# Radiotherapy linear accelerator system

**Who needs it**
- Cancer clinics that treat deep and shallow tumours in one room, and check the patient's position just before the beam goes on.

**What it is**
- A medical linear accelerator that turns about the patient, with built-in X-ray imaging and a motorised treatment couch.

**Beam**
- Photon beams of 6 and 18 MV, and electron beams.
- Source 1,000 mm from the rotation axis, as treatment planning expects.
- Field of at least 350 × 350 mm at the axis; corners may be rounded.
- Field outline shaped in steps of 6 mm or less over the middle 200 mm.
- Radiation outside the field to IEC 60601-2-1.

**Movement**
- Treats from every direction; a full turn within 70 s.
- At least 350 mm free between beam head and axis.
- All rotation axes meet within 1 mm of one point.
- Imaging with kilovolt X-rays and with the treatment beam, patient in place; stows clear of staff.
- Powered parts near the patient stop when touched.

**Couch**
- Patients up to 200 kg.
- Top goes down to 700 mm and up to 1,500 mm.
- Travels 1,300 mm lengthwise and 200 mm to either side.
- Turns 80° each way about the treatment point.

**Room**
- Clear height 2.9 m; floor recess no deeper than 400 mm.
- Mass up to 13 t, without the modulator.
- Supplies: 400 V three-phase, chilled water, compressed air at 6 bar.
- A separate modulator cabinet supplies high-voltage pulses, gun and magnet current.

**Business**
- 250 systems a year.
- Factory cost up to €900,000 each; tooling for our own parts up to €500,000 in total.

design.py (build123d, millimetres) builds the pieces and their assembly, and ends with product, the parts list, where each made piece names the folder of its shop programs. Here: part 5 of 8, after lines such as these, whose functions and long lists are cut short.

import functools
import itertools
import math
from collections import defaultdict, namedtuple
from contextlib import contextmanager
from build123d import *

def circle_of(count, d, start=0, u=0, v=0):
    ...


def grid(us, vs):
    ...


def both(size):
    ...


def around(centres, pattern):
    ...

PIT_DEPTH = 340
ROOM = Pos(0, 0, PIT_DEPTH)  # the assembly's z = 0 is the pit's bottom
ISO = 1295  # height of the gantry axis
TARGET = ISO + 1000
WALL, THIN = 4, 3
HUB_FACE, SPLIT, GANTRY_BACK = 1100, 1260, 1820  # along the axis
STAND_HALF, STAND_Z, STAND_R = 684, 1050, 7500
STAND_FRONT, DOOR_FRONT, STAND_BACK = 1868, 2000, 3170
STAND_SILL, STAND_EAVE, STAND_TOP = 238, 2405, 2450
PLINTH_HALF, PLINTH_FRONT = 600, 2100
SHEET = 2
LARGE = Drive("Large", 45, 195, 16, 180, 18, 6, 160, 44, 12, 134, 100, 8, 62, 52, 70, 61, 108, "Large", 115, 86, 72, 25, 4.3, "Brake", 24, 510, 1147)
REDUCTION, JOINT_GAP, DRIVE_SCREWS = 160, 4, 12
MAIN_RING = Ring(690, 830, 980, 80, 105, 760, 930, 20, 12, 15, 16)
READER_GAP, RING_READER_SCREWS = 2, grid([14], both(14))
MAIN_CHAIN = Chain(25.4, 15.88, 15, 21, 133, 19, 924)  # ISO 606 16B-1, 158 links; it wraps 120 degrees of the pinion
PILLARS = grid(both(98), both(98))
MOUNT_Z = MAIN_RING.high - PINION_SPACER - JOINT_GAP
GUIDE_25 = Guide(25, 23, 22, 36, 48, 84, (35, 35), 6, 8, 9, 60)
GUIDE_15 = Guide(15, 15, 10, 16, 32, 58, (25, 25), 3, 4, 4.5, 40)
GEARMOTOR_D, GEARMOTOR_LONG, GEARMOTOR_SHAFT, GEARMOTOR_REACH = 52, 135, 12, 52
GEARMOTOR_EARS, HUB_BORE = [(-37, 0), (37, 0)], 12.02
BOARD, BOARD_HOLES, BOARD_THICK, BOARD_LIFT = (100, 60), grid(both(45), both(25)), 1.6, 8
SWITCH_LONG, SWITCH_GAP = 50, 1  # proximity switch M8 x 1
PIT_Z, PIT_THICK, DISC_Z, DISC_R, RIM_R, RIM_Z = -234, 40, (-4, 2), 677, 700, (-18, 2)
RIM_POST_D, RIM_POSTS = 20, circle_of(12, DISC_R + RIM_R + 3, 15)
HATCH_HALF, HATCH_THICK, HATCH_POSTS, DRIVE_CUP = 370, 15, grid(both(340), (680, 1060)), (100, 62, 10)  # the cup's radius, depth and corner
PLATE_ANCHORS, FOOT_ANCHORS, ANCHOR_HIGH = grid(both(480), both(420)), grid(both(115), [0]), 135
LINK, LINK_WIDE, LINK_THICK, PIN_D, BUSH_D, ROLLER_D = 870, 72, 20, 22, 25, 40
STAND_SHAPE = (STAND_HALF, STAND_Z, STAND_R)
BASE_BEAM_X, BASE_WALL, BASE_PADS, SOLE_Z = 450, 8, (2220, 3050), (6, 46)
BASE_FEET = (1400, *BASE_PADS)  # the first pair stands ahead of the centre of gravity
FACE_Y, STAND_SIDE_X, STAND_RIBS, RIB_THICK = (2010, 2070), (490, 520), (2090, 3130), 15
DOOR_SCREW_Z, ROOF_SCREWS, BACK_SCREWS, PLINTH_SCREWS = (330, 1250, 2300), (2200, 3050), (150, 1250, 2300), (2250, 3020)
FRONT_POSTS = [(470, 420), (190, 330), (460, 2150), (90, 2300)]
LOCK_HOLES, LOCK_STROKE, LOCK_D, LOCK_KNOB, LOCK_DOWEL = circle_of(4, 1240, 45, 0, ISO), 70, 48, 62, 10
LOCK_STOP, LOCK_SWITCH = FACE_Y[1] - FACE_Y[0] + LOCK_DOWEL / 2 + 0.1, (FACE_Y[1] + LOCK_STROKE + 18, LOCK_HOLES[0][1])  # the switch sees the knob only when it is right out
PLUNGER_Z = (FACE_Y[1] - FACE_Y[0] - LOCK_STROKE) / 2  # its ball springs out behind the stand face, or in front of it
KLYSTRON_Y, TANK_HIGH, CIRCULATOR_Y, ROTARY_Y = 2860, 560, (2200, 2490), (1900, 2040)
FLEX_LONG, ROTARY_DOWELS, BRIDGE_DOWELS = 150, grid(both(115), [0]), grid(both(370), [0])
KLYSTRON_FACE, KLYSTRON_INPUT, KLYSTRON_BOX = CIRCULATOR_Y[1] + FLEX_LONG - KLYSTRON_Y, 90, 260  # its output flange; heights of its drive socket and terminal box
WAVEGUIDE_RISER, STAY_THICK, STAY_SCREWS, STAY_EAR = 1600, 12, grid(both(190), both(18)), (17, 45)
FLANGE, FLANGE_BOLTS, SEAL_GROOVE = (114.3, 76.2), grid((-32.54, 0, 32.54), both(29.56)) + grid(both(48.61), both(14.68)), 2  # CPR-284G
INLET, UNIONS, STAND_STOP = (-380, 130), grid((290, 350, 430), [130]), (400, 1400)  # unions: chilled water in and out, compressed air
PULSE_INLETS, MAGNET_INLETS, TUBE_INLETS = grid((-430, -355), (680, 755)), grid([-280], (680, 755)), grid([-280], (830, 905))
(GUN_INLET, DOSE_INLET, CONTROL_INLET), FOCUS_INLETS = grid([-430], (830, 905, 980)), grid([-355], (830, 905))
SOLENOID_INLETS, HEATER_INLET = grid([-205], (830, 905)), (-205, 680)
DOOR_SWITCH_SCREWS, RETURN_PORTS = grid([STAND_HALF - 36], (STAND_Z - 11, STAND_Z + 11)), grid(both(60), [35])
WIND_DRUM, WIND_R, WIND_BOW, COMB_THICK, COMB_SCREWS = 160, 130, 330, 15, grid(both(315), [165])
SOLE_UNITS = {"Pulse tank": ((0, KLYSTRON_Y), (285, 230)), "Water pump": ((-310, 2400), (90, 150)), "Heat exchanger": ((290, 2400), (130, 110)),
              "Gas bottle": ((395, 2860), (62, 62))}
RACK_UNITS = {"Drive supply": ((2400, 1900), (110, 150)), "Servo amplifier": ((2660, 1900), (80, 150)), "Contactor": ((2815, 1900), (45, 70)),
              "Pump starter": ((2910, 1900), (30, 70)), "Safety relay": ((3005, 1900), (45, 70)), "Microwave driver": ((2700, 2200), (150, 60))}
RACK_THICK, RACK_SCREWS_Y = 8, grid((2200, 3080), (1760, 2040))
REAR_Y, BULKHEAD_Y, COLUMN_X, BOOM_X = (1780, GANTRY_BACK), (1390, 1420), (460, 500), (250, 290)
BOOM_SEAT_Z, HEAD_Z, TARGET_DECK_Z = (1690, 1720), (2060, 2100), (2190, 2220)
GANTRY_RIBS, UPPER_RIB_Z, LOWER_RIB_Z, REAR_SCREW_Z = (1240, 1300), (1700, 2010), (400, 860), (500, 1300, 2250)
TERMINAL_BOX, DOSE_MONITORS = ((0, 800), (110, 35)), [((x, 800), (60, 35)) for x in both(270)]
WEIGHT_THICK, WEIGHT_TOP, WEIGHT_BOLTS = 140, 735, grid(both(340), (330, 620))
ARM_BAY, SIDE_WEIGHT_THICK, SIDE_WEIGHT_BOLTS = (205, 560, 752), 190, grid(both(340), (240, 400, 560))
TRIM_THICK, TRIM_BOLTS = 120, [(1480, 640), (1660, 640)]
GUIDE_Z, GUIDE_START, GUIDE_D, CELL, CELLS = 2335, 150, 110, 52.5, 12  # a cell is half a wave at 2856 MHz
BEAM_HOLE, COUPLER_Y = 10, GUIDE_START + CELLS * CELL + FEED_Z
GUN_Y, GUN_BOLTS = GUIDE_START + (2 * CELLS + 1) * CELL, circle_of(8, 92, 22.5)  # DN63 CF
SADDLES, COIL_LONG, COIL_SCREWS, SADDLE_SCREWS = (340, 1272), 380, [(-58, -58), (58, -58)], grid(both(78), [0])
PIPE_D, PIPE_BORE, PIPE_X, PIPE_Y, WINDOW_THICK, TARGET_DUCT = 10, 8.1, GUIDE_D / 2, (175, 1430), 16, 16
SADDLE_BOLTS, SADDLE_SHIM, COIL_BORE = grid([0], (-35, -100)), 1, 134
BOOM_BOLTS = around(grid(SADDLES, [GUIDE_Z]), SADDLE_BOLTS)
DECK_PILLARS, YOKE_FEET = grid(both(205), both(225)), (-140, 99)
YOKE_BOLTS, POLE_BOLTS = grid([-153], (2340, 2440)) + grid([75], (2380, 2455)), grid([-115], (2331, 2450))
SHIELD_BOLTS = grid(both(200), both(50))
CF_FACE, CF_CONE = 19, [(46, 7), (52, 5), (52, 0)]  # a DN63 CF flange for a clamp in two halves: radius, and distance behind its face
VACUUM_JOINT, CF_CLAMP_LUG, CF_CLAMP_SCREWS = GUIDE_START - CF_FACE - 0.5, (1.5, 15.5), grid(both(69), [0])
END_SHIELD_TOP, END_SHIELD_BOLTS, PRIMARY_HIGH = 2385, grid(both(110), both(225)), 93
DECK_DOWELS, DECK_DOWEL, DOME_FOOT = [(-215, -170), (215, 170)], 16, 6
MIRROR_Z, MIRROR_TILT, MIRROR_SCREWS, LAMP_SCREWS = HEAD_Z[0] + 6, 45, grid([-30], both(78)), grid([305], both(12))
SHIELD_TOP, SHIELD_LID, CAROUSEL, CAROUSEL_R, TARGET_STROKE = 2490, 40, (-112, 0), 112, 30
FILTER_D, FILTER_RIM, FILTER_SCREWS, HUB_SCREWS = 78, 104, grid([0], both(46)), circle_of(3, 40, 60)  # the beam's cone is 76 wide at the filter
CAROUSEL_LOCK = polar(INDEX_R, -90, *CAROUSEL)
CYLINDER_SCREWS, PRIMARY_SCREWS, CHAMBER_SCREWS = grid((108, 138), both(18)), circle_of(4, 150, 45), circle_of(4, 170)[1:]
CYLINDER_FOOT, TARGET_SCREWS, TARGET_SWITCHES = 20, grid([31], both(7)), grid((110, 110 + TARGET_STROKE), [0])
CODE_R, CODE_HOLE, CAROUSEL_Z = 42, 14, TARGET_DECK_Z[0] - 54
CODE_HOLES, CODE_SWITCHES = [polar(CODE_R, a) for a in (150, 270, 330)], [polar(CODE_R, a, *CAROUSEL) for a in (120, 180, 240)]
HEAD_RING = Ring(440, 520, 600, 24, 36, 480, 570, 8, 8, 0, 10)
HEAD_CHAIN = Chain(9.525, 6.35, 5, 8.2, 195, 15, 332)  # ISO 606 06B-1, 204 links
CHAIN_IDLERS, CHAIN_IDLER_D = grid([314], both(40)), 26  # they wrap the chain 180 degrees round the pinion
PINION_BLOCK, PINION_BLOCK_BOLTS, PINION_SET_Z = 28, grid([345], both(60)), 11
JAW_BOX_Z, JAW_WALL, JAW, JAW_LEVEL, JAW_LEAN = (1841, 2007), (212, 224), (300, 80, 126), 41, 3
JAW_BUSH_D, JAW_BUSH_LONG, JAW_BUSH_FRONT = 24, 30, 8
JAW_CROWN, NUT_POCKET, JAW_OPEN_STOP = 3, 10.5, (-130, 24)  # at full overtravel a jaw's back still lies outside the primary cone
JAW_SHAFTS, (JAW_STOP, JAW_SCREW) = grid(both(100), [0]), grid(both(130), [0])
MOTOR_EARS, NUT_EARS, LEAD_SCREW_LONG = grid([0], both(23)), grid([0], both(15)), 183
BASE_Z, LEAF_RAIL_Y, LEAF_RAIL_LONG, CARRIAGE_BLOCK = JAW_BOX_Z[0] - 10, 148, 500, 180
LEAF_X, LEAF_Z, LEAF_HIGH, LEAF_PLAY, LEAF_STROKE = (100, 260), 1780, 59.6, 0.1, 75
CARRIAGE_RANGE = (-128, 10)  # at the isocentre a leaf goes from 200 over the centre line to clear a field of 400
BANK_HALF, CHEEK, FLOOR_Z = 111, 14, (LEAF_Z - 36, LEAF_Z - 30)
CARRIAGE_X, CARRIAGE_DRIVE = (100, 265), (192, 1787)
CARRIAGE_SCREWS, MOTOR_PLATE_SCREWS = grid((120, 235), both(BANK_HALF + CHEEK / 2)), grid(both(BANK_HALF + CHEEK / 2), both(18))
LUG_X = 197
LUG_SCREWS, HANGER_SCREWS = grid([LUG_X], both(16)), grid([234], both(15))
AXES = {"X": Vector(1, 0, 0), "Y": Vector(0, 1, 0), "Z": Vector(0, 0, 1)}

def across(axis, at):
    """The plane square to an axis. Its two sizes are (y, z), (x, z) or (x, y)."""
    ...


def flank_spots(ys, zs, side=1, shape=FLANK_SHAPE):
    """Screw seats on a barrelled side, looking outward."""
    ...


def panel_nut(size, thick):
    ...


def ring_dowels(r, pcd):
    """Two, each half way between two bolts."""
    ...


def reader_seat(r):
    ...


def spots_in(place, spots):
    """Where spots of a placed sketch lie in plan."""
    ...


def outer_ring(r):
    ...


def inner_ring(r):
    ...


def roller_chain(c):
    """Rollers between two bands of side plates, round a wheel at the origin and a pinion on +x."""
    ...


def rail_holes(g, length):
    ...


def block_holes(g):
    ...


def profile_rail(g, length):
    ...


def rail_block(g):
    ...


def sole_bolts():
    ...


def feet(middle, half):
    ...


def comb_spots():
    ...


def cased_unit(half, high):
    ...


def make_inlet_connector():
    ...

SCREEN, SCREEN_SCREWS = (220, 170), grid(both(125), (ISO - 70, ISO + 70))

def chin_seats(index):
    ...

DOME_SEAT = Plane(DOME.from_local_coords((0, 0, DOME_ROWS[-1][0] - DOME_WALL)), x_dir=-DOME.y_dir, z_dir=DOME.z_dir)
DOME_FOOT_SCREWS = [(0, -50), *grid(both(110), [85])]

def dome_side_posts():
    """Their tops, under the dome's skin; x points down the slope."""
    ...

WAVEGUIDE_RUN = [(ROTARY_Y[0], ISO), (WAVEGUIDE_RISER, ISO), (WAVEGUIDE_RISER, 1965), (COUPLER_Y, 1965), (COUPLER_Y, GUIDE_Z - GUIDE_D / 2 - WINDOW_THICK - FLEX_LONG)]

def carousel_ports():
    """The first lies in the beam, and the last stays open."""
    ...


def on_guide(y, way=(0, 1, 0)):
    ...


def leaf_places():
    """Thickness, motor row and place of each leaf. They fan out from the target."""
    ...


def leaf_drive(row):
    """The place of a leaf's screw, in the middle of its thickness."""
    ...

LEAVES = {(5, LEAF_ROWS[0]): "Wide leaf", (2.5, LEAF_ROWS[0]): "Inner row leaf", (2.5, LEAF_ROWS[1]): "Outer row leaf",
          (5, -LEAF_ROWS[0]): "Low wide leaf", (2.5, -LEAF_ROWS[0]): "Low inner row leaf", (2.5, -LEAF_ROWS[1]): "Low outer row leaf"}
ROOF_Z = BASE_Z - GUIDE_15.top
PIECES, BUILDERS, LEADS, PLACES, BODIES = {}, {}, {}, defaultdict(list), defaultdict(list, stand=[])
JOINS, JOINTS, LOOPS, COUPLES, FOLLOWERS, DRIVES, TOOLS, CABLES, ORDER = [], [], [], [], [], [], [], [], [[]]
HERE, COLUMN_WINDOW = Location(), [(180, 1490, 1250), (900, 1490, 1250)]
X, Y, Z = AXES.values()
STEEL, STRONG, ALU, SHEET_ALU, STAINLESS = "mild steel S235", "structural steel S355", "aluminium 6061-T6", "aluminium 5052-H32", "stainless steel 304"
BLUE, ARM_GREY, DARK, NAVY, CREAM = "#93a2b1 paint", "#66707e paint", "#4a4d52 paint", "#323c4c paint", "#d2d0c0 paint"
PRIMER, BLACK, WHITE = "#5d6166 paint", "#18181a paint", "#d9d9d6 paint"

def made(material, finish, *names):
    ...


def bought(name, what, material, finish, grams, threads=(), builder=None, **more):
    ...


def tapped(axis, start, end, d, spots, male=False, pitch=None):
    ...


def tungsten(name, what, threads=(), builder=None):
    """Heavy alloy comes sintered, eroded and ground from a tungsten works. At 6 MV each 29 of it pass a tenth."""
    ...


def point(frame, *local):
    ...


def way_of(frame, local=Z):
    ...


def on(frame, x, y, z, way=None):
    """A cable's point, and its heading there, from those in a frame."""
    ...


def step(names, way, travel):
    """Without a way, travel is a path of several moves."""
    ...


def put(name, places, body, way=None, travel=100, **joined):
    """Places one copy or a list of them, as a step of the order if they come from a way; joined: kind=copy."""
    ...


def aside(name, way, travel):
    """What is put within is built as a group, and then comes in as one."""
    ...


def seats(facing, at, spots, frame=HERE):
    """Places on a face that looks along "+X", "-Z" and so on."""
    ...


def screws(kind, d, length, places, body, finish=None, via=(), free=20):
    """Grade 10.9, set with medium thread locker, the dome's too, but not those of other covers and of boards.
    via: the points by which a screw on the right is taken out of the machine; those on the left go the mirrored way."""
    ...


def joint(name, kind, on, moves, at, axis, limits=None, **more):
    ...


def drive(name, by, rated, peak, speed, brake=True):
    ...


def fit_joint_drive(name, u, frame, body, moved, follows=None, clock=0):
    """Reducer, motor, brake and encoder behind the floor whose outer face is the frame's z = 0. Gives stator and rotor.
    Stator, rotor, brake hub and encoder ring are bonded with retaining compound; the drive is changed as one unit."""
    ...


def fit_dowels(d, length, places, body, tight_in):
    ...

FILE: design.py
def fit_ring(name, r, grams, frame, body, moved, length, dowel_long):
    """Two dowels place each ring, and a scale on the inner one gives the axis's own angle."""
    what, up, seat = f"sealed crossed roller slewing bearing {r.bore} x {r.outside} x {r.high}, with an absolute magnetic scale", way_of(frame), frame * reader_seat(r)
    bought(name + " outer ring", what, "bearing steel", "grey steel", grams[0],
           tapped("Z", r.low, r.low - 8, 3, spots_in(reader_seat(r), RING_READER_SCREWS)), (outer_ring, r))
    bought(name + " inner ring", what, "bearing steel", "bright steel", grams[1],
           tapped("Z", r.high, r.high - 2 * r.screw, r.screw, circle_of(r.count, r.inner_pcd, r.start)), (inner_ring, r))
    bought("Ring reader", "absolute magnetic read head, two channels, 24 V", "zinc", "blackened steel", 30)
    with aside(moved + " bearing", up, 200):  # its dowels are pressed in on the bench
        outer, inner = put(name + " outer ring", frame, body), put(name + " inner ring", frame, moved)
        step([outer, inner], up, 150)
        fit_dowels(r.dowel, dowel_long, seats("+Z", -dowel_long / 2, ring_dowels(r, r.outer_pcd), frame), body, outer)
        fit_dowels(r.dowel, dowel_long, seats("+Z", r.high - 1.5 * r.dowel, ring_dowels(r, r.inner_pcd), frame), moved, inner)
    screws("Cap", r.screw, length, seats("+Z", r.low, circle_of(r.count, r.outer_pcd, r.start), frame), body)
    put("Ring reader", seat, body, up, 40)
    screws("Cap", 3, 12, seats("+Z", 7, RING_READER_SCREWS, seat), body)
    LEADS[moved + " reader"] = on(seat, 22, 0, 4, -X)


def fit_slewing_drive(name, frame, limits, speed):
    """Ring, chain wheel, chain and geared pinion on a fixed plate; the gantry and the turntable share them. Gives the wheel's free face."""
    c, up, pinion_body = MAIN_CHAIN, way_of(frame), name + " pinion"
    fit_ring("Main", MAIN_RING, (126000, 123000), frame, "stand", name, 120, 140)
    beside = frame * Pos(c.centres, 0, 0)
    put("Drive pillar", seats("+Z", 0, PILLARS, beside), "stand", up)
    with aside(name + " gearing", up, 250):
        put("Drive mount", beside * Pos(0, 0, MOUNT_Z), "stand", up)
        motor = fit_joint_drive(name, LARGE, beside * Pos(0, 0, MOUNT_Z), "stand", pinion_body, pinion_body)
        put("Pinion spacer", beside * Pos(0, 0, MOUNT_Z + JOINT_GAP), pinion_body, up)
        pinion = put("Main pinion", beside * Pos(0, 0, MAIN_RING.high), pinion_body, up)
        screws("Cap", 8, 50, seats("+Z", MAIN_RING.high + c.tooth, circle_of(DRIVE_SCREWS, LARGE.out_pcd), beside), pinion_body)
    screws("Cap", 12, 110, seats("+Z", MOUNT_Z, PILLARS, beside), "stand")
    wheel = put("Main sprocket", frame * Pos(0, 0, MAIN_RING.high), name, up)
    bought("Main chain", "roller chain 16B-1, 158 links", "steel", "grey steel", 10800, builder=(roller_chain, c))
    chain = put("Main chain", frame * Pos(0, 0, MAIN_RING.high), "stand")
    ORDER[-1].append({"put": [chain], "in_place": "wound"})
    joint(name, "hinge", "stand", name, point(frame, 0, 0, MAIN_RING.low / 2), up, limits)
    joint(pinion_body, "hinge", "stand", pinion_body, point(beside, 0, 0, MOUNT_Z), up)
    COUPLES.append({"follows": pinion_body, "drive": name, "between": [pinion, wheel], "belt": chain})
    drive(name, motor, *(round(0.97 * torque * c.wheel / c.pinion, -1) for torque in (LARGE.rated, LARGE.peak)), speed)
    return frame * Pos(0, 0, MAIN_RING.high + c.tooth)


def fit_guide(name, g, length, frame, body, blocks):
    """A rail along the frame's x with its (place along it, body) blocks."""
    what = f"profile rail guide size {g.size}, {length} long, with {len(blocks)} ball carriage{'s' * (len(blocks) > 1)}"
    bought(name + " rail", what, "bearing steel", "ground steel", round(length * g.wide * g.high * 0.0064), builder=(profile_rail, g, length))
    bought(name + " block", what, "bearing steel", "ground steel", 510 if g is GUIDE_25 else 90,
           tapped("Z", g.top, g.top - g.deep, g.screw, block_holes(g)), (rail_block, g))
    put(name + " rail", frame, body, way_of(frame), 40)
    screws("Cap", g.screw, 25 if g is GUIDE_25 else 12, seats("+Z", g.high - g.sink, rail_holes(g, length), frame), body)
    for at, carried in sorted(blocks):
        put(name + " block", frame * Pos(at, 0, 0), carried, way_of(frame, X), length / 2 - at + g.long)


def fit_gearmotor(name, frame, body, way, travel=100, limits=None, clock=0):
    unit = [put("Gearmotor", frame, body), put("Gearmotor shaft", frame * Rot(0, 0, clock), name)]
    step(unit, way, travel)
    LEADS[name] = on(frame, 0, 0, -GEARMOTOR_LONG, Z)
    joint(name, "hinge", body, name, frame.position, way_of(frame), limits)
    return unit


def fit_board(frame, body, name="Driver board"):
    put("Board spacer", seats("+Z", 0, BOARD_HOLES, frame), body, way_of(frame), 20)
    put(name, frame * Pos(0, 0, BOARD_LIFT), body, way_of(frame), 20)
    screws("Cap", 3, 16, seats("+Z", BOARD_LIFT + BOARD_THICK, BOARD_HOLES, frame), body)


def either_side(x, place=HERE):
    return [Pos(x, 0, 0) * place, Pos(-x, 0, 0) * place]


def fit_ribs(name, ys, body, plates):
    for plate_copy, side, turn in zip(plates, (X, -X), (0, 180)):
        put(name, [Pos(0, y, 0) * Rot(0, 0, turn) for y in ys], body, side, 60, weld=plate_copy)


def cover_screws(planes, body, length=12, paint=0):
    screws("Button", 5, length, [p.offset(paint).location for p in planes], body, "#7d8792 paint")


def fit_cased_unit(name, what, grams, unit, high, facing, at, body):
    bought(name, what, "steel case", "yellow zinc steel", grams, builder=(cased_unit, unit[1], high))
    way, plane = AXES[facing[1]] * (1 if facing[0] == "+" else -1), across(facing[1], at)
    frame = Plane(plane.from_local_coords(unit[0]), x_dir=plane.x_dir, z_dir=way).location
    put(name, frame, body, way, 60)
    screws("Cap", 4, 8, seats("+Z", 2, feet((0, 0), unit[1]), frame), body, free=high + 60)


def fit_base():
    """The frame is levelled on the anchors' lower nuts, held down by the upper ones, and then grouted."""
    made(STEEL, PRIMER, "Pit plate", "Rim post", "Base beam", "Base pad", "Beam foot")
    made("steel DC01", PRIMER, "Drive cup")
    bought("Anchor rod", "bonded anchor M20, grade 8.8, set 170 deep in the concrete", "steel", "zinc steel", 330, tapped("Z", 0, ANCHOR_HIGH, 20, [(0, 0)], True))
    PIECES["Anchor nut"] = {"bought": "ISO4032 M20"}
    on_feet = around(grid(both(BASE_BEAM_X), BASE_FEET), FOOT_ANCHORS)
    anchors = PLATE_ANCHORS + on_feet
    put("Anchor rod", seats("+Z", -PIT_DEPTH, anchors), "stand", Z)
    put("Anchor nut", seats("-Z", PIT_Z - PIT_THICK, anchors), "stand", Z)
    with aside("base frame", Z, 100):
        pit = put("Pit plate", HERE, "stand", Z)
        put("Rim post", seats("+Z", 0, RIM_POSTS + HATCH_POSTS), "stand", Z, weld=pit)
        put("Drive cup", Pos(0, MAIN_CHAIN.centres, PIT_Z - PIT_THICK - DRIVE_CUP[1]), "stand", -Z, weld=pit)
        beams = put("Base beam", either_side(BASE_BEAM_X, Pos(0, 0, PIT_Z + 100)), "stand", Z, weld=pit)
        put("Base pad", [Pos(0, y, 0) for y in BASE_PADS], "stand", Z, weld=beams)
        for beam, place in zip(beams, PLACES["Base beam"]):
            put("Beam foot", [Pos(place.position.X, y, 0) for y in BASE_FEET], "stand", -Z, weld=beam)
    for spots in (PLATE_ANCHORS, on_feet):
        put("Anchor nut", seats("+Z", PIT_Z, spots), "stand", Z, 40)


def fit_proximity_switch(name, face, body, way, travel=60):
    """It is screwed in to its gap and set with thread locker."""
    bought("Proximity switch", "inductive safety switch M8 x 1 x 50, two channels, 24 V", "stainless steel", "stainless steel", 14,
           tapped("Z", -SWITCH_LONG, 0, 8, [(0, 0)], True, 1))
    put("Proximity switch", face, body, way, travel)
    LEADS[name] = on(face, 0, 0, -SWITCH_LONG, Z)


def fit_service_lock(face):
    made("alloy steel 42CrMo4", "blackened steel", "Lock pin")
    what = "ball plunger M8 x 16, slot, steel, 15 to 30 N"
    bought("Plunger body", what, "mild steel", "blackened steel", 4, tapped("Z", -16, 0, 8, [(0, 0)], True))
    bought("Plunger ball", what, "hardened steel", "hardened steel", 0.4)
    body, seat = "service lock", Plane((LOCK_HOLES[0][0], FACE_Y[1], LOCK_HOLES[0][1]), x_dir=X, z_dir=-Y).location
    nose = seats("+X", LOCK_D / 2 - 0.6, [(0, PLUNGER_Z)], seat)[0]
    with aside(body, Y, 230):
        pin = put("Lock pin", seat, body, Y)
        plunger = [put("Plunger body", nose, body), put("Plunger ball", nose, "lock detent")]
        step(plunger, X, 30)
    fit_dowels(LOCK_DOWEL, 32, seats("+X", 0, [(0, LOCK_STOP)], seat), body, pin)
    fit_proximity_switch(body, seats("-X", LOCK_HOLES[0][0] + LOCK_KNOB / 2 + SWITCH_GAP, [LOCK_SWITCH])[0], "stand", X)
    joint(body, "slide", "stand", body, seat.position, -Y, (0, LOCK_STROKE), holds_by=[plunger[1], face])
    joint("lock detent", "slide", body, "lock detent", nose.position, -X, (0, 1.5))
    FOLLOWERS.append({"joint": "lock detent", "between": [plunger[1], face], "toward": -1})


def fit_earth_stud(name, panel, facing, at, spot, body):
    bought("Earth stud", "earth point: stud M6 x 16 on a weld plate 38, with ring terminal, toothed washer and nut", "mild steel", "zinc steel", 18)
    seat = seats(facing, at, [spot])[0]
    put("Earth stud", seat, body, way_of(seat), 30, weld=panel)
    LEADS[name + " earth"] = on(seat, 0, 0, 16, -Z)


def fit_waveguide_seal(face, body):
    """In the groove of a flange whose face looks along the place's z; it is squeezed from 2.5 to 2."""
    bought("Waveguide seal", "WR-284 flange gasket 2.2 x 2.5", "silicone rubber", "red rubber", 1.6)
    put("Waveguide seal", face, body, way_of(face), 10)


def fit_flexible_waveguide(face, body, way, travel):
    bought("Flexible waveguide", "WR-284 seamless flexible waveguide 150 long, 3 bar, gives 3 along and across", "brass", "brass", 1300,
           tapped("Z", FLEX_LONG, FLEX_LONG - 12, 6, FLANGE_BOLTS))
    with aside(body + " flexible waveguide", way, travel):
        put("Flexible waveguide", face, body, Z)
        for end in (Rot(180, 0, 0), Pos(0, 0, FLEX_LONG)):
            fit_waveguide_seal(face * end, body)


def fit_combs(facing, at, body):
    made("acetal (POM)", "black plastic", "Cable comb")
    way = Y if facing == "+Y" else -Y
    put("Cable comb", [on_axis_face(at, way) * Rot(0, 0, turn) for turn in (0, 180)], body, way, 30)
    screws("Cap", 8, 30, seats(facing, at + way.Y * COMB_THICK, comb_spots()), body)


def on_axis_face(y, way):
    return Plane((0, y, ISO), x_dir=X, z_dir=way).location


def return_ports():
    return around([SOLE_UNITS["Heat exchanger"][0]], RETURN_PORTS)


def fit_stand():
    made(STEEL, PRIMER, "Stand sole", "Stand face", "Stand side", "Stand rib", "Stand post", "Rotary joint bridge", "Wind drum")
    made(SHEET_ALU, "aluminium", "Rack panel")
    port = ISO - SOLE_Z[1] - TANK_HIGH
    bought("Pulse tank", "oil-filled pulse transformer 11 kV to 125 kV with klystron socket", "steel, copper and oil", "grey steel", 330000,
           tapped("Z", TANK_HIGH - 10, TANK_HIGH - 45, 12, circle_of(4, 450, 45)))
    bought("Klystron", "klystron 2856 MHz 5.5 MW peak, N socket for 200 W of drive, with focus solenoid 100 V 35 A", "copper and steel", "#9a2a22 paint", 290000,
           tapped("Y", KLYSTRON_FACE, KLYSTRON_FACE + 12, 6, around([(0, port)], FLANGE_BOLTS)))
    bought("Circulator", "WR-284 circulator with water load and couplers for forward and reflected power", "copper and ferrite", "copper", 12000)
    what = "WR-284 rotary joint, gas-tight"
    bought("Rotary joint stator", what, "brass", "brass", 5500, tapped("Y", CIRCULATOR_Y[0], CIRCULATOR_Y[0] - 12, 6, FLANGE_BOLTS))
    bought("Rotary joint rotor", what, "brass", "brass", 4000, tapped("Y", ROTARY_Y[0], ROTARY_Y[0] + 12, 6, FLANGE_BOLTS))
    bought("Water pump", "centrifugal water pump 400 V 1.1 kW", "stainless steel", "#2d5a96 paint", 21000)
    bought("Heat exchanger", "plate heat exchanger 25 kW with header tank", "stainless steel", "stainless steel", 55000, tapped("Z", 900, 884, 20, RETURN_PORTS, pitch=1.5))
    bought("Flow switch", "water flow switch with thermostat, M20 x 1.5, hose tail and clip, 24 V", "brass", "brass", 380, tapped("Z", 0, -14, 20, [(0, 0)], True, 1.5))
    bought("Door switch", "inductive safety switch, two channels, 24 V", "plastic", "#d8b21c plastic", 40)
    bought("Gas bottle", "SF6 bottle 9 litres with regulator and foot", "steel", "#3c7a4a paint", 22000)
    body = "stand"
    with aside("stand frame", Z, 200):
        sole = put("Stand sole", HERE, body, Z)
        fit_earth_stud("stand", sole, "+Z", SOLE_Z[1], (-440, 3000), body)
        sides = put("Stand side", either_side(sum(STAND_SIDE_X) / 2), body, Z, weld=sole)
        face = put("Stand face", HERE, body, -Y, weld=sides)
        fit_ribs("Stand rib", STAND_RIBS, body, sides)
        put("Stand post", seats("-Y", STAND_FRONT + THIN, [(s * x, z) for s in both(1) for x, z in FRONT_POSTS]), body, -Y, weld=face)
    screws("Cap", 20, 80, seats("+Z", SOLE_Z[1], sole_bolts()), body)
    put("Ring spacer", fit_slewing_drive("gantry", Plane((0, FACE_Y[0], ISO), x_dir=-Z, z_dir=-Y).location, both(185), 6), "gantry", -Y)
    fit_service_lock(face)
    on_axis = Pos(0, 0, ISO)
    fit_combs("+Y", FACE_Y[1], body)
    fit_dowels(10, 32, seats("+Y", FACE_Y[1] - 20, BRIDGE_DOWELS, on_axis), body, face)
    with aside("wind-up drum", Y, 300):
        bridge = put("Rotary joint bridge", on_axis, body, Y)
        put("Wind drum", on_axis_face(FACE_Y[1], -Y), body, -Y, weld=bridge)
        fit_dowels(10, 32, seats("+Y", FACE_Y[1], ROTARY_DOWELS, on_axis), body, bridge)
    screws("Cap", 10, 30, seats("+Y", FACE_Y[1] + 12, grid(both(370), both(50)), on_axis), body)
    step([put("Rotary joint stator", on_axis, body), put("Rotary joint rotor", on_axis, "gantry")], Y, 220)
    fit_waveguide_seal(on_axis_face(ROTARY_Y[0], -Y), "gantry")
    screws("Cap", 8, 25, seats("+Y", FACE_Y[1] + 22, grid(both(90), [0]), on_axis), body)
    for name, unit in SOLE_UNITS.items():
        put(name, Pos(*unit[0], SOLE_Z[1]), body, Z, 300)
        screws("Cap", 10, 30, seats("+Z", SOLE_Z[1] + 10, feet(*unit)), body)
    put("Flow switch", [Pos(x, y, SOLE_Z[1] + 900) for x, y in return_ports()], body, Z, 40)
    for side, turn in ((1, 0), (-1, 180)):
        face_y = STAND_RIBS[1] - RIB_THICK / 2
        put("Door switch", Pos(0, face_y - 7, 0) * Rot(0, 0, turn), body, -Y, 30)
        screws("Cap", 4, 25, seats("-Y", face_y - 14, [(side * x, z) for x, z in DOOR_SWITCH_SCREWS]), body)
    socket = Pos(0, KLYSTRON_Y, SOLE_Z[1] + TANK_HIGH)
    put("Klystron", socket, body, Z, 300)
    screws("Cap", 12, 60, seats("+Z", 20, circle_of(4, 450, 45), socket), body)
    with aside("circulator", None, [Y * 20, Z * 1200]):
        put("Circulator", on_axis, body, Z)
        fit_waveguide_seal(on_axis_face(CIRCULATOR_Y[0], -Y), body)
    fit_flexible_waveguide(on_axis_face(KLYSTRON_Y + KLYSTRON_FACE, -Y), body, Z, 300)  # it is pressed 3 shorter to go in, clear of its gaskets
    for facing, y in (("+Y", CIRCULATOR_Y[0] + 8), ("-Y", CIRCULATOR_Y[1] - 8), ("-Y", KLYSTRON_Y + KLYSTRON_FACE - 8)):
        for seat in seats(facing, y, FLANGE_BOLTS, on_axis):
            _, clear, z = point(seat, 0, 0, 36)
            screws("Cap", 6, 16, [seat], body, via=[(150, clear, z), (150, clear, STAND_TOP + 50)])
    put("Rack panel", Pos(-STAND_SIDE_X[0], 0, 0), body, X, 60)
    screws("Cap", 8, 25, seats("+X", RACK_THICK - STAND_SIDE_X[0], RACK_SCREWS_Y), body)
    for name, what, grams in (("Drive supply", "three-phase power supply 400 V to 48 V 63 A and 24 V 40 A", 9000),
                              ("Servo amplifier", "three-axis servo amplifier 48 V 30 A with motion controller and brake outputs", 6000),
                              ("Contactor", "safety contactor 400 V 32 A with fuses, 24 V coil", 1500),
                              ("Pump starter", "motor protection switch 400 V 4 A with auxiliary supply 24 V 5 A", 900),
                              ("Safety relay", "safety controller 24 V, twenty two-channel inputs, four force-guided outputs 6 A", 800),
                              ("Microwave driver", "solid-state RF driver 2856 MHz, 300 W pulsed, with automatic frequency control, 24 V 3 A", 5000)):
        fit_cased_unit(name, what, grams, RACK_UNITS[name], 130, "+X", RACK_THICK - STAND_SIDE_X[0], body)
    made("ABS", NAVY, "Right stand front", "Left stand front")
    with aside("plinth", -Y, 1100):
        plinth = put("Stand plinth", Plane((0, PLINTH_FRONT, 0), x_dir=-X, z_dir=Y).location, body, -Y)
        fit_earth_stud("plinth", plinth, "+X", SHEET - PLINTH_HALF, (2800, 200), body)
    for name, side in (("Right", 1), ("Left", -1)):
        put(f"{name} stand front", HERE, body, -Y, 200)
        screws("Button", 5, 12, seats("-Y", STAND_FRONT, [(side * x, z) for x, z in FRONT_POSTS]), body)


def fit_stand_covers():
    made("steel DC01", DARK, "Right stand door", "Left stand door", "Stand roof", "Stand plinth", "Stand back")
    inlets = (("Inlet connector", "400 V 63 A, three phases and earth", [INLET, HEATER_INLET]), ("Pulse socket", "coaxial, 15 kV, 400 A pulsed", PULSE_INLETS),
              ("Gun socket", "30 kV, three poles in a silicone sleeve", [GUN_INLET]), ("Coil socket", "125 V 250 A, one pole", MAGNET_INLETS + FOCUS_INLETS + SOLENOID_INLETS),
              ("Signal socket", "24 V, 26 screened contacts", [CONTROL_INLET, DOSE_INLET]))
    for name, rating, _ in inlets:
        bought(name, "keyed circular connector M40, " + rating, "aluminium", "aluminium", 160, tapped("Z", 0, -20, 40, [(0, 0)], True, 1.5), (make_inlet_connector,))
    bought("Cable gland", "split cable gland M40 x 1.5 for a screened 75 kV cable of 16", "brass", "nickel", 150, tapped("Z", 0, -14, 40, [(0, 0)], True, 1.5))
    bought("Inlet nut", "panel nut M40 x 1.5", "brass", "nickel", 40, tapped("Z", 0, -6, 40, [(0, 0)], pitch=1.5))
    bought("Hose union", "bulkhead union M20 x 1.5, bore 10, with hose tail and clip, 10 bar", "brass", "brass", 90, tapped("Z", 0, -14, 20, [(0, 0)], True, 1.5))
    bought("Union nut", "panel nut M20 x 1.5", "brass", "brass", 8, tapped("Z", 0, -5, 20, [(0, 0)], pitch=1.5), (panel_nut, 20, 5))
    body, x = "stand", sum(STAND_SIDE_X) / 2
    for name, side, facing in (("Right", 1, "+X"), ("Left", -1, "-X")):
        screws("Button", 5, 12, seats(facing, side * PLINTH_HALF, grid(PLINTH_SCREWS, [sum(SOLE_Z) / 2])), body)
        with aside(f"{name.lower()} door", X * side, 200):  # it lifts off
            door = put(f"{name} stand door", HERE, body, X * side)
            fit_earth_stud(f"{name.lower()} door", door, "-X" if side > 0 else "+X", side * (STAND_HALF - SHEET), (2980, STAND_Z), body)
        screws("Button", 5, 12, [p.location for p in flank_spots(STAND_RIBS, DOOR_SCREW_Z, side, STAND_SHAPE)], body)
    with aside("roof", Z, 100):
        fit_earth_stud("roof", put("Stand roof", Pos(0, 0, STAND_TOP) * Rot(0, 180, 0), body, Z), "-Z", STAND_TOP - SHEET, (-430, 3060), body)
    screws("Button", 5, 12, seats("+Z", STAND_TOP, grid(both(x), ROOF_SCREWS)), body)
    with aside("stand back", Y, 100):
        fit_earth_stud("back", put("Stand back", HERE, body, Y), "-Y", STAND_BACK - SHEET, (-450, 220), body)
        for name, nut, spots in (*((name, "Inlet nut", spots) for name, _, spots in inlets), ("Cable gland", "Inlet nut", TUBE_INLETS),
                                 ("Hose union", "Union nut", UNIONS), ("Stop button", "Button nut", [STAND_STOP])):
            put(name, seats("+Y", STAND_BACK, spots), body, Y, 60)
            put(nut, seats("+Y", STAND_BACK - SHEET, spots), body, -Y, 60)
    screws("Button", 5, 12, seats("+Y", STAND_BACK, grid(both(x), BACK_SCREWS)), body)


def fit_gantry_frame():
    made(STEEL, PRIMER, "Rear plate", "Column side", "Bulkhead", "Boom seat", "Boom plate", "Head plate", "Hub plate", "Upper rib", "Lower rib", "Saddle",
         "Front chin post", "Rear chin post", "Counterweight", "Side weight", "Trim weight")
    bought("Display", "10.4 inch panel display 24 V 12 W", "glass and steel", "#34365c plastic", 1500)
    body = "gantry"
    with aside("gantry frame", -Y, 300):
        rear = put("Rear plate", HERE, body, -Y)
        fit_earth_stud("gantry", rear, "-Y", REAR_Y[0], (190, 900), body)
        fit_combs("-Y", REAR_Y[0], body)
        seat = put("Boom seat", HERE, body, -Y, weld=rear)
        booms = put("Boom plate", either_side(sum(BOOM_X) / 2), body, Z, weld=[rear, seat])
        put("Head plate", HERE, body, -Z, weld=booms)
        sides = put("Column side", either_side(sum(COLUMN_X) / 2), body, -Y, weld=[rear, seat])
        put("Bulkhead", HERE, body, -Y, 400, weld=sides)
        fit_ribs("Upper rib", GANTRY_RIBS, body, sides)
        fit_ribs("Lower rib", GANTRY_RIBS, body, sides)
        for index, name in enumerate(("Front chin post", "Rear chin post")):
            for plane, boom in zip(chin_seats(index), booms):
                put(name, plane.offset(-WALL).location, body, plane.z_dir, 40, weld=boom)
        put("Hub plate", HERE, body, -Y, weld=sides)
        fit_cased_unit("Terminal box", "five-axis servo amplifier 48 V 20 A with fused 24 V outlets and keyed plugs", 1400, TERMINAL_BOX, 70, "-Y", REAR_Y[0], body)
        for unit in DOSE_MONITORS:
            fit_cased_unit("Dose monitor", "integrating electrometer 24 V with 500 V bias supply, dose counter and beam-off contact", 700, unit, 60, "-Y", REAR_Y[0], body)
        fit_counterweights()
    screws("Cap", 20, 160, seats("-Y", REAR_Y[0], circle_of(MAIN_RING.count, MAIN_RING.inner_pcd, MAIN_RING.start, 0, ISO)), body, via=COLUMN_WINDOW)
    put("Display", HERE, body, Y, 80)
    screws("Cap", 4, 8, seats("+Y", HUB_FACE + THIN + 17, SCREEN_SCREWS), body, via=COLUMN_WINDOW)


def fit_counterweights():
    body = "gantry"
    pair = lambda back: [Pos(0, back - SIDE_WEIGHT_THICK / 2, 0) * Rot(0, 0, turn) for turn in (0, 180)]
    put("Side weight", pair(BULKHEAD_Y[0]), body, -Y, 300)
    screws("Cap", 10, 60, seats("+Y", BULKHEAD_Y[1], SIDE_WEIGHT_BOLTS), body)
    with aside("rear weights", None, [Y * -14, Z * -650]):
        put("Counterweight", Pos(0, REAR_Y[0], 0) * Rot(0, 0, 180), body, -Y)
        put("Side weight", pair(REAR_Y[0] - WEIGHT_THICK), body, -Y)
        screws("Cap", 10, 160, seats("+Y", REAR_Y[0], SIDE_WEIGHT_BOLTS), body)
    screws("Cap", 20, 80, seats("+Y", REAR_Y[1], WEIGHT_BOLTS), body)
    for side, facing in ((1, "+X"), (-1, "-X")):
        put("Trim weight", Pos(side * (COLUMN_X[1] + TRIM_THICK / 2), 0, 0), body, X * side, 200)
        screws("Cap", 20, 160, seats(facing, side * (COLUMN_X[1] + TRIM_THICK), TRIM_BOLTS), body)


def fit_elbow(name, mouth, body, duct):
    bought("Hose elbow", "solder elbow 8 with a spigot for a brazed stainless bellows tube", "brass", "brass", 11)
    put("Hose elbow", mouth.location, body, mouth.z_dir, 15, solder=duct)
    LEADS[name] = on(mouth.location, 24, 0, 8, -X)


def fit_carousel_lock():
    what = "locking solenoid 24 V 8 W, M16 nose, sprung pin 6, stroke 12, with position switch"
    bought("Lock solenoid", what, "steel", "zinc steel", 240, tapped("Z", 0, -20, 16, [(0, 0)], True))
    bought("Solenoid pin", what, "steel", "bright steel", 15)
    body, at = "carousel lock", Pos(*CAROUSEL_LOCK, TARGET_DECK_Z[1])
    lock = [put("Lock solenoid", at, "gantry"), put("Solenoid pin", at, body)]
    step(lock, Z, 350)
    joint(body, "slide", "gantry", body, point(at, 0, 0, -40), -Z, (0, 12))
    drive(body, lock, 8, 15, 100, False)
    LEADS[body] = on(at, -13, 0, 35, X)


def fit_carousel():
    made(ALU, "aluminium", "Carousel", "Carousel hub")
    made("copper", "copper", "Flattening filter")
    made(STAINLESS, "stainless steel", "Scattering foil", "Thin foil")
    tungsten("High energy filter", "flattening filter for 18 MV")
    body, at = "carousel", Pos(*CAROUSEL, CAROUSEL_Z) * Rot(0, 0, 90)
    with aside(body, -Z, 60):
        put("Carousel", at, body, Z)
        put("Carousel hub", at, body, Z)
        screws("Cap", 4, 12, seats("+Z", 12, HUB_SCREWS, at), body)
        for port, (name, thick, length) in zip(carousel_ports(), [("Flattening filter", 4, 12), ("High energy filter", 4, 12), ("Scattering foil", 0.5, 8), ("Thin foil", 0.2, 8)]):
            put(name, at * port, body, Z, 40)
            screws("Cap", 4, length, seats("+Z", thick, FILTER_SCREWS, at * port), body)
    screws("Set", 5, 8, seats("+X", GEARMOTOR_SHAFT / 2 + 7, [(0, 38)], at), body)

def fit_field_light():
    """The distance to the skin is read by the room's lasers, without a range projector"""
    bought("Field lamp", "halogen projector 24 V 75 W with pinhole", "aluminium", "aluminium", 160)
    bought("Field mirror", "aluminised film mirror 116 x 136 in its frame", "aluminium", "chrome", 50)
    step([put("Field lamp", HERE, "gantry")], None, [X * -100, Z * 450])
    screws("Button", 5, 12, seats("+Z", HEAD_Z[1] + 3, LAMP_SCREWS), "gantry")
    put("Field mirror", HERE, "gantry", -Z)
    screws("Button", 5, 12, seats("-Z", HEAD_Z[0] - 3, MIRROR_SCREWS), "gantry")


def fit_beam_line():
    made("copper", "copper", "Guide cell", "End cell", "Guide web", "Coupler", "Waveguide", "Target", "Cooling pipe")
    made("brass C260", "brass", "Waveguide flange")
    made(STAINLESS, "stainless steel", "Gun flange", "Nose flange", "Saddle shim")
    made(STEEL, "zinc steel", "Saddle cap", "Target deck", "Deck pillar", "Magnet yoke", "Yoke back", "Waveguide stay")
    made(STEEL, PRIMER, "Dome post", "Dome side post", "Dome foot")
    bought("Electron gun", "gridded electron gun 25 kV on a DN63 CF flange, with ion pump", "stainless steel and ceramic", "stainless steel", 2600)
    bought("Microwave window", "WR-284 vacuum window, alumina in a copper frame", "copper", "copper", 600, tapped("Z", 0, -12, 6, FLANGE_BOLTS))
    bought("Gun gasket", "copper gasket DN63 CF", "copper", "copper", 38)
    bought("Focus coil", "potted water-cooled solenoid 200 x 134 x 380, 40 V 20 A", "copper", "#8a4a22 paint", 38000, tapped("Z", 6, 34, 8, COIL_SCREWS))
    bought("Bend chamber", "270 degree vacuum chamber, orbit radius 50, with iron pole shoes 14 apart, potted coils 30 V 150 A, bellows and DN63 quick CF flange",
           "copper", "copper", 9000, tapped("X", -20, 20, 10, POLE_BOLTS))
    bought("Vacuum clamp", "upper half of a clamp collar for DN63 quick CF flanges", "stainless steel", "stainless steel", 370)
    bought("Clamp cradle", "lower half of a clamp collar for DN63 quick CF flanges", "stainless steel", "stainless steel", 370, tapped("Y", *CF_CLAMP_LUG, 8, CF_CLAMP_SCREWS))
    bought("Ion chamber", "sealed dual transmission ion chamber, 500 V", "aluminium", "aluminium", 900)
    what = "compact non-rotating air cylinder 25 x 30, extended by a spring of 50 N, with 24 V valve and pressure switch"  # without air the target is in the beam
    bought("Target cylinder", what, "aluminium", "aluminium", 550, tapped("Z", TARGET + 15, TARGET + 6, 8, TARGET_SWITCHES, pitch=1))
    bought("Target rod", what, "steel", "bright steel", 95)
    body, (low, high) = "gantry", TARGET_DECK_Z
    lid, bolts = SHIELD_TOP + SHIELD_LID, grid([0], both(SHIELD_BOLTS[0][1]))
    tungsten("Primary collimator", "primary collimator with a cone of 28 degrees")
    tungsten("Side shield", "side shielding block", tapped("Z", high, high + 36, 12, bolts) + tapped("Z", SHIELD_TOP, SHIELD_TOP - 32, 12, bolts))
    tungsten("Top shield", "top shielding block", tapped("Z", lid, SHIELD_TOP, 6, DOME_FOOT_SCREWS))
    for end in ("Front", "Rear"):
        tungsten(f"{end} shield", f"{end.lower()} shielding block", tapped("Z", high, high + 36, 12, END_SHIELD_BOLTS[1::2]))
    fit_field_light()
    put("Ion chamber", Pos(0, 0, HEAD_Z[1]), body, Z, 400)
    screws("Cap", 5, 20, seats("+Z", HEAD_Z[1] + 8, CHAMBER_SCREWS), body)
    for k, face in enumerate(seats("+Z", CAROUSEL_Z - SWITCH_GAP, CODE_SWITCHES)):
        fit_proximity_switch(f"carousel code {k}", face, body, Z, 400)
    put("Deck pillar", seats("+Z", 0, DECK_PILLARS), body, Z, 400)
    fit_dowels(DECK_DOWEL, 140, seats("+Z", HEAD_Z[1] - 25, DECK_DOWELS), body, "Head plate-1")
    with aside("target deck", Z, 400):
        put("Target deck", HERE, body, Z)
        put("Primary collimator", Pos(0, 0, low), body, Z)
        screws("Cap", 8, 30, seats("+Z", high + 12, PRIMARY_SCREWS), body)
        cylinder = [put("Target cylinder", HERE, body), put("Target rod", HERE, "target")]
        step(cylinder, Z, 100)
        screws("Cap", 5, 30, seats("+Z", high + CYLINDER_FOOT, CYLINDER_SCREWS), body, free=90)
        for name, face in zip(("target in beam", "target drawn back"), seats("-Z", TARGET + 6 + SWITCH_GAP, TARGET_SWITCHES)):
            fit_proximity_switch(name, face, body, Z)
        with aside("cooled target", -X, 30):
            bar = put("Target", Pos(0, 0, TARGET), "target", -X)
            for name, way in (("target in", -Y), ("target out", Y)):
                fit_elbow(name, Plane(Vector(TARGET_DUCT, 0, TARGET) + way * 12.5, x_dir=-X, z_dir=way), "target", bar)
        screws("Cap", 4, 12, seats("+Z", TARGET + 10, TARGET_SCREWS), "target")
        with aside("bend magnet", Z, 150):
            chamber = put("Bend chamber", HERE, body, Z)
            put("Yoke back", HERE, body, Z, 200)
            for side, facing in ((1, "+X"), (-1, "-X")):
                put("Magnet yoke", Pos(side * 50, 0, 0), body, X * side)
                screws("Cap", 10, 75, seats(facing, side * 80, YOKE_BOLTS + POLE_BOLTS), body)
        screws("Cap", 12, 60, seats("-Z", low, grid(both(50), YOKE_FEET)), body)
        frame = Plane((*CAROUSEL, high), x_dir=Y, z_dir=-Z).location
        motor = fit_gearmotor("carousel", frame, body, Z, 300, both(180))
        screws("Cap", 5, 50, seats("+Z", high - low, GEARMOTOR_EARS, frame), body)
        fit_carousel_lock()
        put("Side shield", either_side(SHIELD_BOLTS[-1][0]), body, Z, 300)
        put("Front shield", Rot(0, 0, 180), body, Z, 300)
        put("Rear shield", HERE, body, Z, 300)
        screws("Cap", 12, 60, seats("-Z", low, SHIELD_BOLTS + END_SHIELD_BOLTS), body)
        put("Top shield", HERE, body, Z)
        screws("Cap", 12, 60, seats("+Z", lid, SHIELD_BOLTS), body)
        with aside("dome post", Z, 100):
            foot = put("Dome foot", Pos(0, 0, lid), body, Z)
            put("Dome post", DOME_SEAT.location, body, Z, weld=foot)
            put("Dome side post", [top.location for top in dome_side_posts()], body, Z, weld=foot)
        screws("Cap", 6, 16, seats("+Z", lid + DOME_FOOT, DOME_FOOT_SCREWS), body)
        fit_carousel()
    screws("Cap", 16, 150, seats("+Z", high, DECK_PILLARS), body)
    joint("target", "slide", body, "target", (110, 0, TARGET), X, (0, TARGET_STROKE))
    drive("target", cylinder, 50, 80, 100, False)
    drive("carousel", motor, 12, 24, 90)
    ends = [Plane((0, *WAVEGUIDE_RUN[0]), x_dir=X, z_dir=-Y).location, Plane((0, *WAVEGUIDE_RUN[-1]), x_dir=X, z_dir=-Z).location]
    with aside("waveguide", None, [[0, -200, 0], [0, 0, 880]]):
        tube = put("Waveguide", HERE, body, Z)
        for end in ends:
            put("Waveguide flange", end, body, way_of(end, -Z), 20, solder=tube)
    for side, turn in ((X, 0), (-X, 180)):
        put("Waveguide stay", Pos(0, WAVEGUIDE_RISER, BOOM_SEAT_Z[1]) * Rot(0, 0, turn), body, clamp=tube)
        step(BODIES[body][-1:], None, [side * 39, Z * 800])
    for turn in (0, 180):
        ear = seats("+X", STAY_EAR[0], [(STAY_EAR[1], STAY_THICK / 2)], Pos(0, WAVEGUIDE_RISER, BOOM_SEAT_Z[1]) * Rot(0, 0, turn))
        screws("Cap", 6, 30, ear, body, via=[(100, ear[0].position.Y, 2700)], free=50)
    screws("Cap", 10, 30, seats("+Z", BOOM_SEAT_Z[1] + STAY_THICK, around([(0, WAVEGUIDE_RISER)], STAY_SCREWS)), body)
    with aside("guide", None, [[0, 5, 5], [0, 0, 500]]):
        kinds = ["End cell", *["Guide cell"] * (CELLS - 1), "Coupler", *["Guide cell"] * CELLS, "Gun flange"]
        cells, window = [], ends[1] * Pos(0, 0, -FLEX_LONG)
        for half, numbers in (("front guide", range(CELLS + 1)), ("rear guide", range(CELLS + 1, len(kinds)))):
            with aside(half, Y, 20):  # each half is brazed in the vacuum furnace, and the two are welded by electron beam
                for k in numbers:
                    at = on_guide(GUIDE_START + k * CELL)
                    cells.append(put(kinds[k], at, body, Y, 40, **{"weld" if k == numbers[0] else "braze": cells[-1:]}))
                    if k == 0:
                        nose = put("Nose flange", on_guide(GUIDE_START, -Y), body, -Y, 20, braze=cells[0])
                    if k < 2 * CELLS:
                        put("Guide web", at, body, Y, 20, braze=cells[-1])
                    if k == CELLS:
                        put("Microwave window", window, body, -Z, 30, braze=cells[-1])
        pipes = [put("Cooling pipe", Pos(side * PIPE_X) * on_guide(PIPE_Y[0]), body, side, 30, solder=cells[:-1]) for side in (X, -X)]
        coils = [on_guide(SADDLES[0] + 10), on_guide(SADDLES[1] - 10, -Y)]
        for coil in coils:
            put("Focus coil", coil, body, way_of(coil, -Z), 650)
        for name, pipe, side in zip(("right", "left"), pipes, (X, -X)):
            for end, y, way in zip(("front", "rear"), PIPE_Y, (-Y, Y)):
                fit_elbow(f"{name} pipe {end}", Plane(side * PIPE_X + (0, y, GUIDE_Z), x_dir=side, z_dir=way), body, pipe)
        fit_flexible_waveguide(window, body, -Z, 40)
        for seat in seats("+Z", 8, FLANGE_BOLTS, window):
            screws("Cap", 6, 16, [seat], body, via=[(300, seat.position.Y, seat.position.Z - 36)])
        put("Gun gasket", on_guide(GUIDE_START - CF_FACE + 1, -Y), body, -Y, 20)
        put("Gun gasket", on_guide(GUN_Y + CF_FACE - 1), body, Y, 20)
        put("Electron gun", on_guide(GUN_Y + 20), body, Y, 50)
        screws("Cap", 8, 30, seats("+Z", 18, GUN_BOLTS, on_guide(GUN_Y + 20)), body)
        for y, coil in zip(SADDLES, coils):
            put("Saddle", Pos(0, y, GUIDE_Z), body, -Z, 150)
            put("Saddle cap", Pos(0, y, GUIDE_Z), body, Z, 150, clamp=cells[int((y - GUIDE_START) / CELL)])
            screws("Cap", 8, 50, seats("+Z", GUIDE_Z + 35, around([(0, y)], SADDLE_SCREWS)), body)
            screws("Cap", 8, 50, seats("-Z", -20, COIL_SCREWS, coil), body)
    put("Clamp cradle", on_guide(VACUUM_JOINT) * Rot(0, 0, 180), body, Z, 300)
    ORDER[-1][-1]["turn"] = {"at": point(ROOM, 0, VACUUM_JOINT, GUIDE_Z), "axis": Y, "angle": 180}  # laid on the flanges and swung under them
    put("Vacuum clamp", on_guide(VACUUM_JOINT), body, Z, 300, clamp=[nose, chamber])
    screws("Cap", 8, 30, seats("+Y", CF_CLAMP_LUG[1], CF_CLAMP_SCREWS, on_guide(VACUUM_JOINT)), body, free=300)
    put("Saddle shim", [Pos(x, y, GUIDE_Z) for x, y in grid(both(BOOM_X[0] - SADDLE_SHIM / 2), SADDLES)], body, Z, 260)
    for facing, x in zip(("-X", "+X"), both(BOOM_X[1])):
        screws("Cap", 10, 60, seats(facing, x, BOOM_BOLTS), body, via=[(380, 800, 2700)])
    for seat in seats("+Z", 6, FLANGE_BOLTS, ends[0]):
        screws("Cap", 6, 16, [seat], body, via=[(150, 1720, seat.position.Z), *COLUMN_WINDOW], free=150)
    for seat in seats("+Z", 6, FLANGE_BOLTS, ends[1]):
        screws("Cap", 6, 16, [seat], body, via=[(150, seat.position.Y, seat.position.Z - 36), (150, COUPLER_Y, 2200), (800, COUPLER_Y, 2200)])


LEAD_SET, SHIFT_SET = ("Screw motor", "Lead screw", "Lead nut"), ("Shift motor", "Shift screw", "Shift nut")


def fit_lead_screw(name, motor_at, nut_at, limits, way, after=None):
    """Motor on the outside of a wall and nut on the body `name`, both looking along their frames' z."""
    joint(name, "slide", "collimator", name, way, way_of(motor_at), limits, after=after)
    drive(name, fit_screw_motor(name, LEAD_SET, motor_at, nut_at, "collimator", 160), 850, 1700, 8, False)


def fit_screw_motor(name, kinds, motor_at, nut_at, body, travel):
    spindle, out = name + " screw", way_of(motor_at)
    nut = f"{kinds[2]}-{PLACES[kinds[2]].index(nut_at) + 1}"
    motor = [put(kinds[0], motor_at, body), put(kinds[1], motor_at, spindle)]
    step(motor, out, travel)
    screws("Cap", 4, 20, seats("-Z", -12, MOTOR_EARS, motor_at), body)
    LEADS[name] = on(motor_at, 0, 0, 78, -Z)
    joint(spindle, "hinge", body, spindle, motor_at.position, out)
    COUPLES.append({"follows": spindle, "drive": name, "ratio": -360 / 2, "between": [motor[1], nut], "unit": True})
    return motor


def fit_lead_nut(at, body, kinds=LEAD_SET):
    put(kinds[2], at, body, way_of(at), 40)
    screws("Cap", 4, 20, seats("+Z", 6, NUT_EARS, at), body)


def fit_jaws():
    # The jaws run straight with crowned faces
    tungsten("Jaw", "collimator jaw block",
             tapped("Z", JAW[2] - NUT_POCKET, JAW[2] - 29, 4, around([JAW_SCREW], NUT_EARS)) + tapped("Z", JAW[2], JAW[2] - 36, 10, [JAW_STOP, JAW_OPEN_STOP]))
    made("hardened shaft steel", "bright steel", "Jaw shaft")
    bought("Jaw bush", "drawn-cup linear ball bush KH1630, 16 x 24 x 30", "steel", "bright steel", 28)
    middle, body = sum(JAW_BOX_Z) / 2, "collimator"
    for level, up, axis, overtravel in (("upper", Z, Y, 100), ("lower", -Z, X, 20)):
        scale = (TARGET - middle - up.Z * JAW_LEVEL) / (TARGET - ISO)  # of a size at the isocentre
        gap, limits = round(100 * scale), (-round((100 + overtravel) * scale), round(100 * scale))
        if level == "lower":  # it opens until its back meets the wall
            limits = (limits[0], JAW_WALL[0] - gap - JAW[2] - 0.5)
        walls = [Plane((0, 0, middle), x_dir=up.cross(out), z_dir=out).location for out in (axis, -axis)]
        with aside(f"{level} jaws", -Z, 250):
            put("Jaw shaft", seats("+Z", -JAW_WALL[0], around([(0, JAW_LEVEL)], JAW_SHAFTS), walls[0]), body, Z)
            for k, (wall, out) in enumerate(zip(walls, (axis, -axis))):
                name = f"{level} jaw {k + 1}"
                at = Plane(point(wall, 0, JAW_LEVEL, gap), x_dir=Z.cross(out), z_dir=out).location
                nut_at = at * Pos(*JAW_SCREW, JAW[2] - NUT_POCKET)
                with aside(name, out, 200):
                    jaw = put("Jaw", at, name, out)
                    put("Jaw bush", seats("+Z", JAW[2], JAW_SHAFTS, at), name, out, 50, press=jaw)
                    put("Jaw bush", seats("-Z", JAW_BUSH_FRONT, JAW_SHAFTS, at), name, -out, 50, press=jaw)
                    fit_lead_nut(nut_at, name)
                    if level == "upper":  # its head meets the wall's inside when the jaw is open
                        screws("Cap", 10, 30, seats("+Z", JAW_WALL[0] - gap - limits[1] - 10.5, [JAW_OPEN_STOP], at), name)
                with aside(name + " wall", out, 160):
                    put("Jaw wall", wall, body, out)
                    fit_lead_screw(name, at * Pos(*JAW_SCREW, JAW_WALL[1] - gap), nut_at, limits, at.position,
                                   {f"{level} jaw {2 - k}": limits[1]} if level == "upper" else None)
                screws("Cap", 6, 25, seats("+Z", JAW_WALL[1], around([(0, JAW_LEVEL)], JAW_SHAFTS), wall), body)
                shut = JAW_WALL[1] - gap - limits[0] + 0.5  # this screw's head meets the wall's outside when the jaw is shut
                screws("Cap", 10, 160 if level == "upper" else 120, seats("+Z", shut, [JAW_STOP], at), name)


def fit_leaf_bank(bank, turn):
    frame, body = Rot(0, 0, turn), f"leaf carriage {bank}"
    out, level = way_of(frame, X), frame * Pos(0, 0, LEAF_Z)
    on_screw = lambda x: Plane(out * x + Vector(0, *CARRIAGE_DRIVE), x_dir=Z.cross(out), z_dir=out).location
    nut_at, nuts = on_screw(LUG_X + 10), []
    with aside(body, -Z, 100):
        for k, (thick, row, place) in enumerate(leaf_places()):
            name, at = f"leaf {bank}{k + 1}", level * place
            blade = put(LEAVES[thick, row], at, name, way_of(at, Y), 20)
            nuts.append(put("Leaf nut", at * leaf_drive(row), name, way_of(at, Y), 10, press=blade))  # keyed in its T-slot between the neighbours
            joint(name, "slide", body, name, point(at, LEAF_X[1] - 11, 0, row), out, (-LEAF_STROKE, 0))
        put("Carriage floor", frame, body, -Z)
        put("Carriage cheek", [level * Pos(0, y, 0) for y in both(BANK_HALF + CHEEK / 2)], body, Z)
        put("Carriage roof", frame, body, Z)
        screws("Countersunk", 5, 70, seats("-Z", FLOOR_Z[0], CARRIAGE_SCREWS, frame), body)
        put("Leaf motor plate", level, body, out, 30)
        screws("Cap", 5, 20, seats("+X", CARRIAGE_X[1] + 6, MOTOR_PLATE_SCREWS, level), body)
        motors = put("Leaf motor", [level * place * leaf_drive(row) for _, row, place in leaf_places()], body, out, 110)
        for k, unit in enumerate(zip(motors, nuts)):
            drive(f"leaf {bank}{k + 1}", list(unit), 20, 40, 13, False)
        put("Carriage lug", nut_at, body, -Z, 60)
        screws("Cap", 4, 12, seats("+Z", ROOF_Z, [(out.X * x, CARRIAGE_DRIVE[0] + y) for x, y in LUG_SCREWS]), body)
        fit_lead_nut(nut_at, body)
    screws("Cap", 3, 8, seats("-Z", ROOF_Z - 5, around(grid([CARRIAGE_BLOCK], both(LEAF_RAIL_Y)), block_holes(GUIDE_15)), frame), body)
    with aside(body + " drive", out, 170):
        put("Motor hanger", on_screw(240), "collimator", out)
        fit_lead_screw(body, on_screw(240), nut_at, CARRIAGE_RANGE, point(frame, CARRIAGE_BLOCK, 0, ROOF_Z))


def fit_head_drive(body, frame):
    c, spinning, set_spot = HEAD_CHAIN, "collimator pinion", [(0, PINION_SET_Z)]
    made(ALU, "aluminium", "Pinion block")
    bought("Head pinion", "sprocket 06B-1, 15 teeth, a hub on each side, bore 12", "steel", "blackened steel", 150, tapped("X", 14, 6, 5, set_spot) + tapped("Y", 14, 6, 5, set_spot))
    bought("Head chain", "roller chain 06B-1, 204 links", "steel", "grey steel", 810)
    what = "eccentric track roller 26 on an M10 stud"
    bought("Idler stud", what, "steel", "bright steel", 30, tapped("Z", 0, -20, 10, [(0, 0)], True))
    bought("Idler roller", what, "bearing steel", "ground steel", 35)
    teeth, motor_at = frame * Pos(0, 0, HEAD_RING.high), Plane((0, -c.centres, HEAD_Z[0]), x_dir=X, z_dir=-Z).location
    axle = teeth * Pos(c.centres, 0, 0)
    block = put("Pinion block", frame, "gantry", -Z)
    put("Link bush", frame * Pos(c.centres, 0, PINION_BLOCK - LINK_THICK), "gantry", -Z, 30, press=block)
    screws("Cap", 8, 50, seats("+Z", PINION_BLOCK, PINION_BLOCK_BOLTS, frame), "gantry")
    motor = fit_gearmotor(spinning, motor_at, "gantry", Z, clock=90)
    screws("Cap", 5, 50, seats("+Z", PINION_BLOCK, GEARMOTOR_EARS, motor_at), "gantry")
    pinion = put("Head pinion", axle, spinning, -Z)
    screws("Set", 5, 8, seats("+X", GEARMOTOR_SHAFT / 2 + 7, set_spot, axle) + seats("+Y", GEARMOTOR_SHAFT / 2 + 8, set_spot, axle), spinning)
    wheel, chain = put("Head sprocket", teeth, body, -Z), put("Head chain", teeth, "gantry")
    ORDER[-1].append({"put": [chain], "in_place": "wound"})
    COUPLES.append({"follows": spinning, "drive": body, "between": [pinion, wheel], "belt": chain})
    for k, seat in enumerate(seats("+Z", PINION_BLOCK, CHAIN_IDLERS, frame)):
        idler = f"chain idler {k + 1}"
        unit = [put("Idler stud", seat, "gantry"), put("Idler roller", seat, idler)]
        step(unit, -Z, 40)
        joint(idler, "hinge", "gantry", idler, point(seat, 0, 0, 10), -Z)
        COUPLES.append({"follows": idler, "drive": spinning, "between": [unit[1], pinion], "belt": chain, "crossed": True})
    drive(body, motor, 150, 300, 15)
